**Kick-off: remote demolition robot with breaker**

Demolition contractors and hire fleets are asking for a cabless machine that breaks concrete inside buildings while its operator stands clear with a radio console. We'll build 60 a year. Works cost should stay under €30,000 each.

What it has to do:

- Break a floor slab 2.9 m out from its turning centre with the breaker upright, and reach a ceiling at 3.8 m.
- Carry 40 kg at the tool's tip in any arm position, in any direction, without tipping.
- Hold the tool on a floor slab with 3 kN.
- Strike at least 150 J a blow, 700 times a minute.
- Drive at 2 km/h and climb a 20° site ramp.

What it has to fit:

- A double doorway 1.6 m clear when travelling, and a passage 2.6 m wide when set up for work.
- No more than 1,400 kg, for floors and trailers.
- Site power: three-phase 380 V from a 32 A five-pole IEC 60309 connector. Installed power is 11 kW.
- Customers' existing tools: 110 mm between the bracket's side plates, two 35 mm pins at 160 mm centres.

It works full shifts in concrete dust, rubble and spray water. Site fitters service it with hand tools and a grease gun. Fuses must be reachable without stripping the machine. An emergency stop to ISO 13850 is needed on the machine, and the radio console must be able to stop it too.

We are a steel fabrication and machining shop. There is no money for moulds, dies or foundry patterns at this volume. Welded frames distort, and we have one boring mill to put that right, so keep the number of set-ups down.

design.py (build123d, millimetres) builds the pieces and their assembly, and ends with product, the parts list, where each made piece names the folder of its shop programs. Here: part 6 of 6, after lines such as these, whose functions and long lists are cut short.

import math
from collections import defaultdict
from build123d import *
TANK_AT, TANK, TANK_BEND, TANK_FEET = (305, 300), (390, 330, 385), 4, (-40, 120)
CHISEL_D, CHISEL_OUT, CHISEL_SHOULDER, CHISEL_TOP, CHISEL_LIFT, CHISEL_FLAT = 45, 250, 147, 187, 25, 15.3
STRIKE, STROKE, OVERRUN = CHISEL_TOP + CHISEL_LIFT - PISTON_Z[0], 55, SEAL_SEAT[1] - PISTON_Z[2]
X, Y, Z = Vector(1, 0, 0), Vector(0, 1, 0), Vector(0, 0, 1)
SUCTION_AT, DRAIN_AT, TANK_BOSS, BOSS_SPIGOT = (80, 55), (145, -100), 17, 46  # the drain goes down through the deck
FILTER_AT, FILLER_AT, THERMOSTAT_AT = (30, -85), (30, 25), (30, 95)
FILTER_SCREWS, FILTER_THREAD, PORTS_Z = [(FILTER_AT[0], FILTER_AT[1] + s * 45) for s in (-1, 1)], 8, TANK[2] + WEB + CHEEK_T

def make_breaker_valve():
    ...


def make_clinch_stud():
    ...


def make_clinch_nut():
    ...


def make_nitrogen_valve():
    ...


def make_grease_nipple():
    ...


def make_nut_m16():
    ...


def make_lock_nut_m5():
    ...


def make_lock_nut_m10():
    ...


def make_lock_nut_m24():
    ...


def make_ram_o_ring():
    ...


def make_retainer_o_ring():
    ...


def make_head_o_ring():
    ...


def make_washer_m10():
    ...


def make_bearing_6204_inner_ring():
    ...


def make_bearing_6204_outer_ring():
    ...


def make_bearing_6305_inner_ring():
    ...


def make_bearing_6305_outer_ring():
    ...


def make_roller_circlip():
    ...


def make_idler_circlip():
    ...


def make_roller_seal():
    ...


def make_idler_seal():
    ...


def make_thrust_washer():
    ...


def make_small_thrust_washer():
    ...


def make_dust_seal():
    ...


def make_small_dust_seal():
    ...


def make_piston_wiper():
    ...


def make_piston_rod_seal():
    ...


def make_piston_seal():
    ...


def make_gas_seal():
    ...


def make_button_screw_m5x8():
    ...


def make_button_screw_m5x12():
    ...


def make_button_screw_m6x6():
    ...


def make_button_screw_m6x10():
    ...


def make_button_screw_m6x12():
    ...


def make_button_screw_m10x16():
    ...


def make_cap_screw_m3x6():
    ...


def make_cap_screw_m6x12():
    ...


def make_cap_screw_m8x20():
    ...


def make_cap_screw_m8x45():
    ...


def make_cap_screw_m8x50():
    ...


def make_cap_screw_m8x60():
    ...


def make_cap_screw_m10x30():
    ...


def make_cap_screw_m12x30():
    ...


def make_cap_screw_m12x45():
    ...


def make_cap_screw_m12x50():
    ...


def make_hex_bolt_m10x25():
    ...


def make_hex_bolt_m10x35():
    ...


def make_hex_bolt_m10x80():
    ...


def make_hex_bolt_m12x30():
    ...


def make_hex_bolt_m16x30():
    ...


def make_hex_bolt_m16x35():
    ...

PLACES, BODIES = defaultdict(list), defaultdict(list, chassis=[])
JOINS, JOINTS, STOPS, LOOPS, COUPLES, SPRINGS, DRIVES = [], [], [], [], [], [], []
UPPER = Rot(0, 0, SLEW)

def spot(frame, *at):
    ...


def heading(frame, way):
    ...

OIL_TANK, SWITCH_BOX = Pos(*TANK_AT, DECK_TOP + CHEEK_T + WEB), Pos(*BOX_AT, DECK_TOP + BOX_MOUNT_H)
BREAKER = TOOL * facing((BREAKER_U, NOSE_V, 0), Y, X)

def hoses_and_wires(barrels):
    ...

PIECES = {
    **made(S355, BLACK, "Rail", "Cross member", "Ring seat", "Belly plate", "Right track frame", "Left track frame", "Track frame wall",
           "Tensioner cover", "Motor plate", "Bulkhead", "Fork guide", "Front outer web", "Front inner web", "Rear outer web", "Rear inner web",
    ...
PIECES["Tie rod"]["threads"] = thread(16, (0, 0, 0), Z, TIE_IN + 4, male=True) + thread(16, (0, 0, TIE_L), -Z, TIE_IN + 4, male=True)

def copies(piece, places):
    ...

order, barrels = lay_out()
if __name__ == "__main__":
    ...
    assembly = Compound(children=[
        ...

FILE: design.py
        *copies(make_breaker_valve(), PLACES["Breaker valve"]),  # Breaker valve
        *copies(make_nitrogen_valve(), PLACES["Nitrogen valve"]),  # Nitrogen valve
        *copies(make_piston_wiper(), PLACES["Piston wiper"]),  # Piston wiper
        *copies(make_piston_rod_seal(), PLACES["Piston rod seal"]),  # Piston rod seal
        *copies(make_piston_seal(), PLACES["Piston seal"]),  # Piston seal
        *copies(make_gas_seal(), PLACES["Gas seal"]),  # Gas seal
        *copies(make_dust_seal(), PLACES["Dust seal"]),  # Dust seal
        *copies(make_small_dust_seal(), PLACES["Small dust seal"]),  # Small dust seal
        *copies(make_grease_nipple(), PLACES["Grease nipple"]),  # Grease nipple
        *copies(make_bearing_6204_inner_ring(), PLACES["Bearing 6204 inner ring"]),  # Bearing 6204 inner ring
        *copies(make_bearing_6204_outer_ring(), PLACES["Bearing 6204 outer ring"]),  # Bearing 6204 outer ring
        *copies(make_bearing_6305_inner_ring(), PLACES["Bearing 6305 inner ring"]),  # Bearing 6305 inner ring
        *copies(make_bearing_6305_outer_ring(), PLACES["Bearing 6305 outer ring"]),  # Bearing 6305 outer ring
        *copies(make_roller_circlip(), PLACES["Roller circlip"]),  # Roller circlip
        *copies(make_idler_circlip(), PLACES["Idler circlip"]),  # Idler circlip
        *copies(make_roller_seal(), PLACES["Roller seal"]),  # Roller seal
        *copies(make_idler_seal(), PLACES["Idler seal"]),  # Idler seal
        *copies(make_thrust_washer(), PLACES["Thrust washer"]),  # Thrust washer
        *copies(make_small_thrust_washer(), PLACES["Small thrust washer"]),  # Small thrust washer
        *copies(make_ram_o_ring(), PLACES["Ram O-ring"]),  # Ram O-ring
        *copies(make_retainer_o_ring(), PLACES["Retainer O-ring"]),  # Retainer O-ring
        *copies(make_head_o_ring(), PLACES["Head O-ring"]),  # Head O-ring
        *copies(make_clinch_stud(), PLACES["Clinch stud"]),  # Clinch stud
        *copies(make_lock_nut_m5(), PLACES["Lock nut M5"]),  # Lock nut M5
        *copies(make_lock_nut_m10(), PLACES["Lock nut M10"]),  # Lock nut M10
        *copies(make_lock_nut_m24(), PLACES["Lock nut M24"]),  # Lock nut M24
        *copies(make_clinch_nut(), PLACES["Clinch nut"]),  # Clinch nut
        *copies(make_nut_m16(), PLACES["Nut M16"]),  # Nut M16
        *copies(make_washer_m10(), PLACES["Washer M10"]),  # Washer M10
        *copies(make_button_screw_m5x8(), PLACES["Button screw M5x8"]),  # Button screw M5x8
        *copies(make_button_screw_m5x12(), PLACES["Button screw M5x12"]),  # Button screw M5x12
        *copies(make_button_screw_m6x6(), PLACES["Button screw M6x6"]),  # Button screw M6x6
        *copies(make_button_screw_m6x10(), PLACES["Button screw M6x10"]),  # Button screw M6x10
        *copies(make_button_screw_m6x12(), PLACES["Button screw M6x12"]),  # Button screw M6x12
        *copies(make_button_screw_m10x16(), PLACES["Button screw M10x16"]),  # Button screw M10x16
        *copies(make_cap_screw_m3x6(), PLACES["Cap screw M3x6"]),  # Cap screw M3x6
        *copies(make_cap_screw_m6x12(), PLACES["Cap screw M6x12"]),  # Cap screw M6x12
        *copies(make_cap_screw_m8x20(), PLACES["Cap screw M8x20"]),  # Cap screw M8x20
        *copies(make_cap_screw_m8x45(), PLACES["Cap screw M8x45"]),  # Cap screw M8x45
        *copies(make_cap_screw_m8x50(), PLACES["Cap screw M8x50"]),  # Cap screw M8x50
        *copies(make_cap_screw_m8x60(), PLACES["Cap screw M8x60"]),  # Cap screw M8x60
        *copies(make_cap_screw_m10x30(), PLACES["Cap screw M10x30"]),  # Cap screw M10x30
        *copies(make_cap_screw_m12x30(), PLACES["Cap screw M12x30"]),  # Cap screw M12x30
        *copies(make_cap_screw_m12x45(), PLACES["Cap screw M12x45"]),  # Cap screw M12x45
        *copies(make_cap_screw_m12x50(), PLACES["Cap screw M12x50"]),  # Cap screw M12x50
        *copies(make_hex_bolt_m10x25(), PLACES["Hex bolt M10x25"]),  # Hex bolt M10x25
        *copies(make_hex_bolt_m10x35(), PLACES["Hex bolt M10x35"]),  # Hex bolt M10x35
        *copies(make_hex_bolt_m10x80(), PLACES["Hex bolt M10x80"]),  # Hex bolt M10x80
        *copies(make_hex_bolt_m12x30(), PLACES["Hex bolt M12x30"]),  # Hex bolt M12x30
        *copies(make_hex_bolt_m16x30(), PLACES["Hex bolt M16x30"]),  # Hex bolt M16x30
        *copies(make_hex_bolt_m16x35(), PLACES["Hex bolt M16x35"]),  # Hex bolt M16x35
    ])

    legs = [name for name in barrels if name.endswith("leg")]
    blows = [{"move": {"piston": height}, "seconds": 0.15} for height in (STROKE, STRIKE) * 3]
    product = {
        "name": "Remote demolition robot with breaker",
        "yearly": 60,
        "pieces": PIECES,
        "bodies": dict(BODIES),
        "joins": JOINS,  # MAG fillet and corner welds, and stud welds; screws without a lock washer or lock nut are set with thread locker
        "joints": JOINTS,
        "loops": LOOPS,
        "couples": COUPLES,
        "drives": DRIVES,
        "stops": STOPS,
        "springs": SPRINGS,
        "tools": [{"on": "Chisel-1", "at": spot(BREAKER, 0, 0, -CHISEL_OUT), "payload_kg": 40}],  # with the breaker, a tool of 130 kg
        # Rails: 380 V 32 A from the site's residual-current breaker, through the inlet and the circuit breaker, which is switched, locked
        #   and reset through the roof plug's hole; 380 V 4 A from the control breaker (cable "control"), for the phase relay and the power
        #   supply; 24 V 20 A from that (cable "24 V"), with 19 A of load at most, through the board's fuses: control 3 A, lamps 2 A, each
        #   bank's coils 10 A, fan 7.5 A. Fuses and control breaker are reached through the service lid, with the hood in place.
        # Stop: the stop button and the radio each open both channels of the safety relay. Its 6 A paths, behind the 3 A fuse, feed the motor
        #   contactors' coils (0.5 A, through the phase relay), the valve contactor's (0.25 A) and the pilot lamp. It starts from the hood or
        #   the console, and only if all three contactors have dropped.
        # Pump motor 22 A: the two contactors in series, cable "motor". Buttons and pilot lamp: "buttons". Radio stop and start: "radio stop".
        # Valve coils, 1.25 A a section and 7.5 A a bank: the receiver's two groups of outputs, each fed by "coils" from its own fuse through a
        #   32 A pole of the valve contactor; cables "bank" and "slip ring". The receiver locks the tracks while the breaker runs: 13.75 A at most.
        # The hydraulic motors' brakes and the cylinders' holding valves open by oil pressure, and shut without it.
        # Cooler fan 3.3 A, 16 A to start: relay K1, cable "fan", picked up through "oil switch". Receiver 0.2 A: "receiver". Lamps 0.8 A: "lamps".
        # Box, lid, hood, deck and motor have an earth wire each.
        # Oil: 34 L/min at 16 MPa; the port reliefs are set to 11.7 MPa for the breaker and 10 MPa for the slew motor. Each section's spool
        #   holds its axis to the speed in "drives": 9.5 L/min slew at 36 degrees a second, which stops within 9 degrees at full reach.
        "cables": hoses_and_wires(barrels),
        "order": order,
        "show": [{"move": {**dict.fromkeys(legs, 70), "first arm": 25, "middle arm": -15, "forearm": -20}, "seconds": 1.2},
                 {"move": {"left sprocket": 360, "right sprocket": 360}, "seconds": 0.8, "steady": True},
                 {"move": {**dict.fromkeys(legs, 0), "slew": -35, "first arm": -20, "middle arm": 25, "forearm": 20, "breaker": -20}, "seconds": 1.5},
                 {"move": {"middle arm": 7.3, "forearm": 15, "breaker": -14}, "seconds": 0.8},
                 {"move": {"middle arm": 6.6, "chisel": CHISEL_LIFT, "piston": STRIKE}, "seconds": 0.3},
                 *blows,
                 {"move": {"slew": 0, "first arm": 0, "middle arm": 0, "forearm": 0, "breaker": 0, "chisel": 0, "piston": 0}, "seconds": 1.2}],
        "spec": {"grams": 1200000, "volts": 380, "watts": 11000,
                 "loads": [{"on": "Front head-1", "newtons": 3000, "way": heading(BREAKER, Z)}],  # the thrust that holds the chisel on its work
                 "flows": [{"of": "oil", "bar": 0.1, "in": spot(UPPER * OIL_TANK, *FILTER_AT, PORTS_Z - 246), "bore": 16,
                            "out": spot(UPPER * OIL_TANK, -TANK[0] / 2 - TANK_BOSS - 25, *SUCTION_AT)}]},
    }
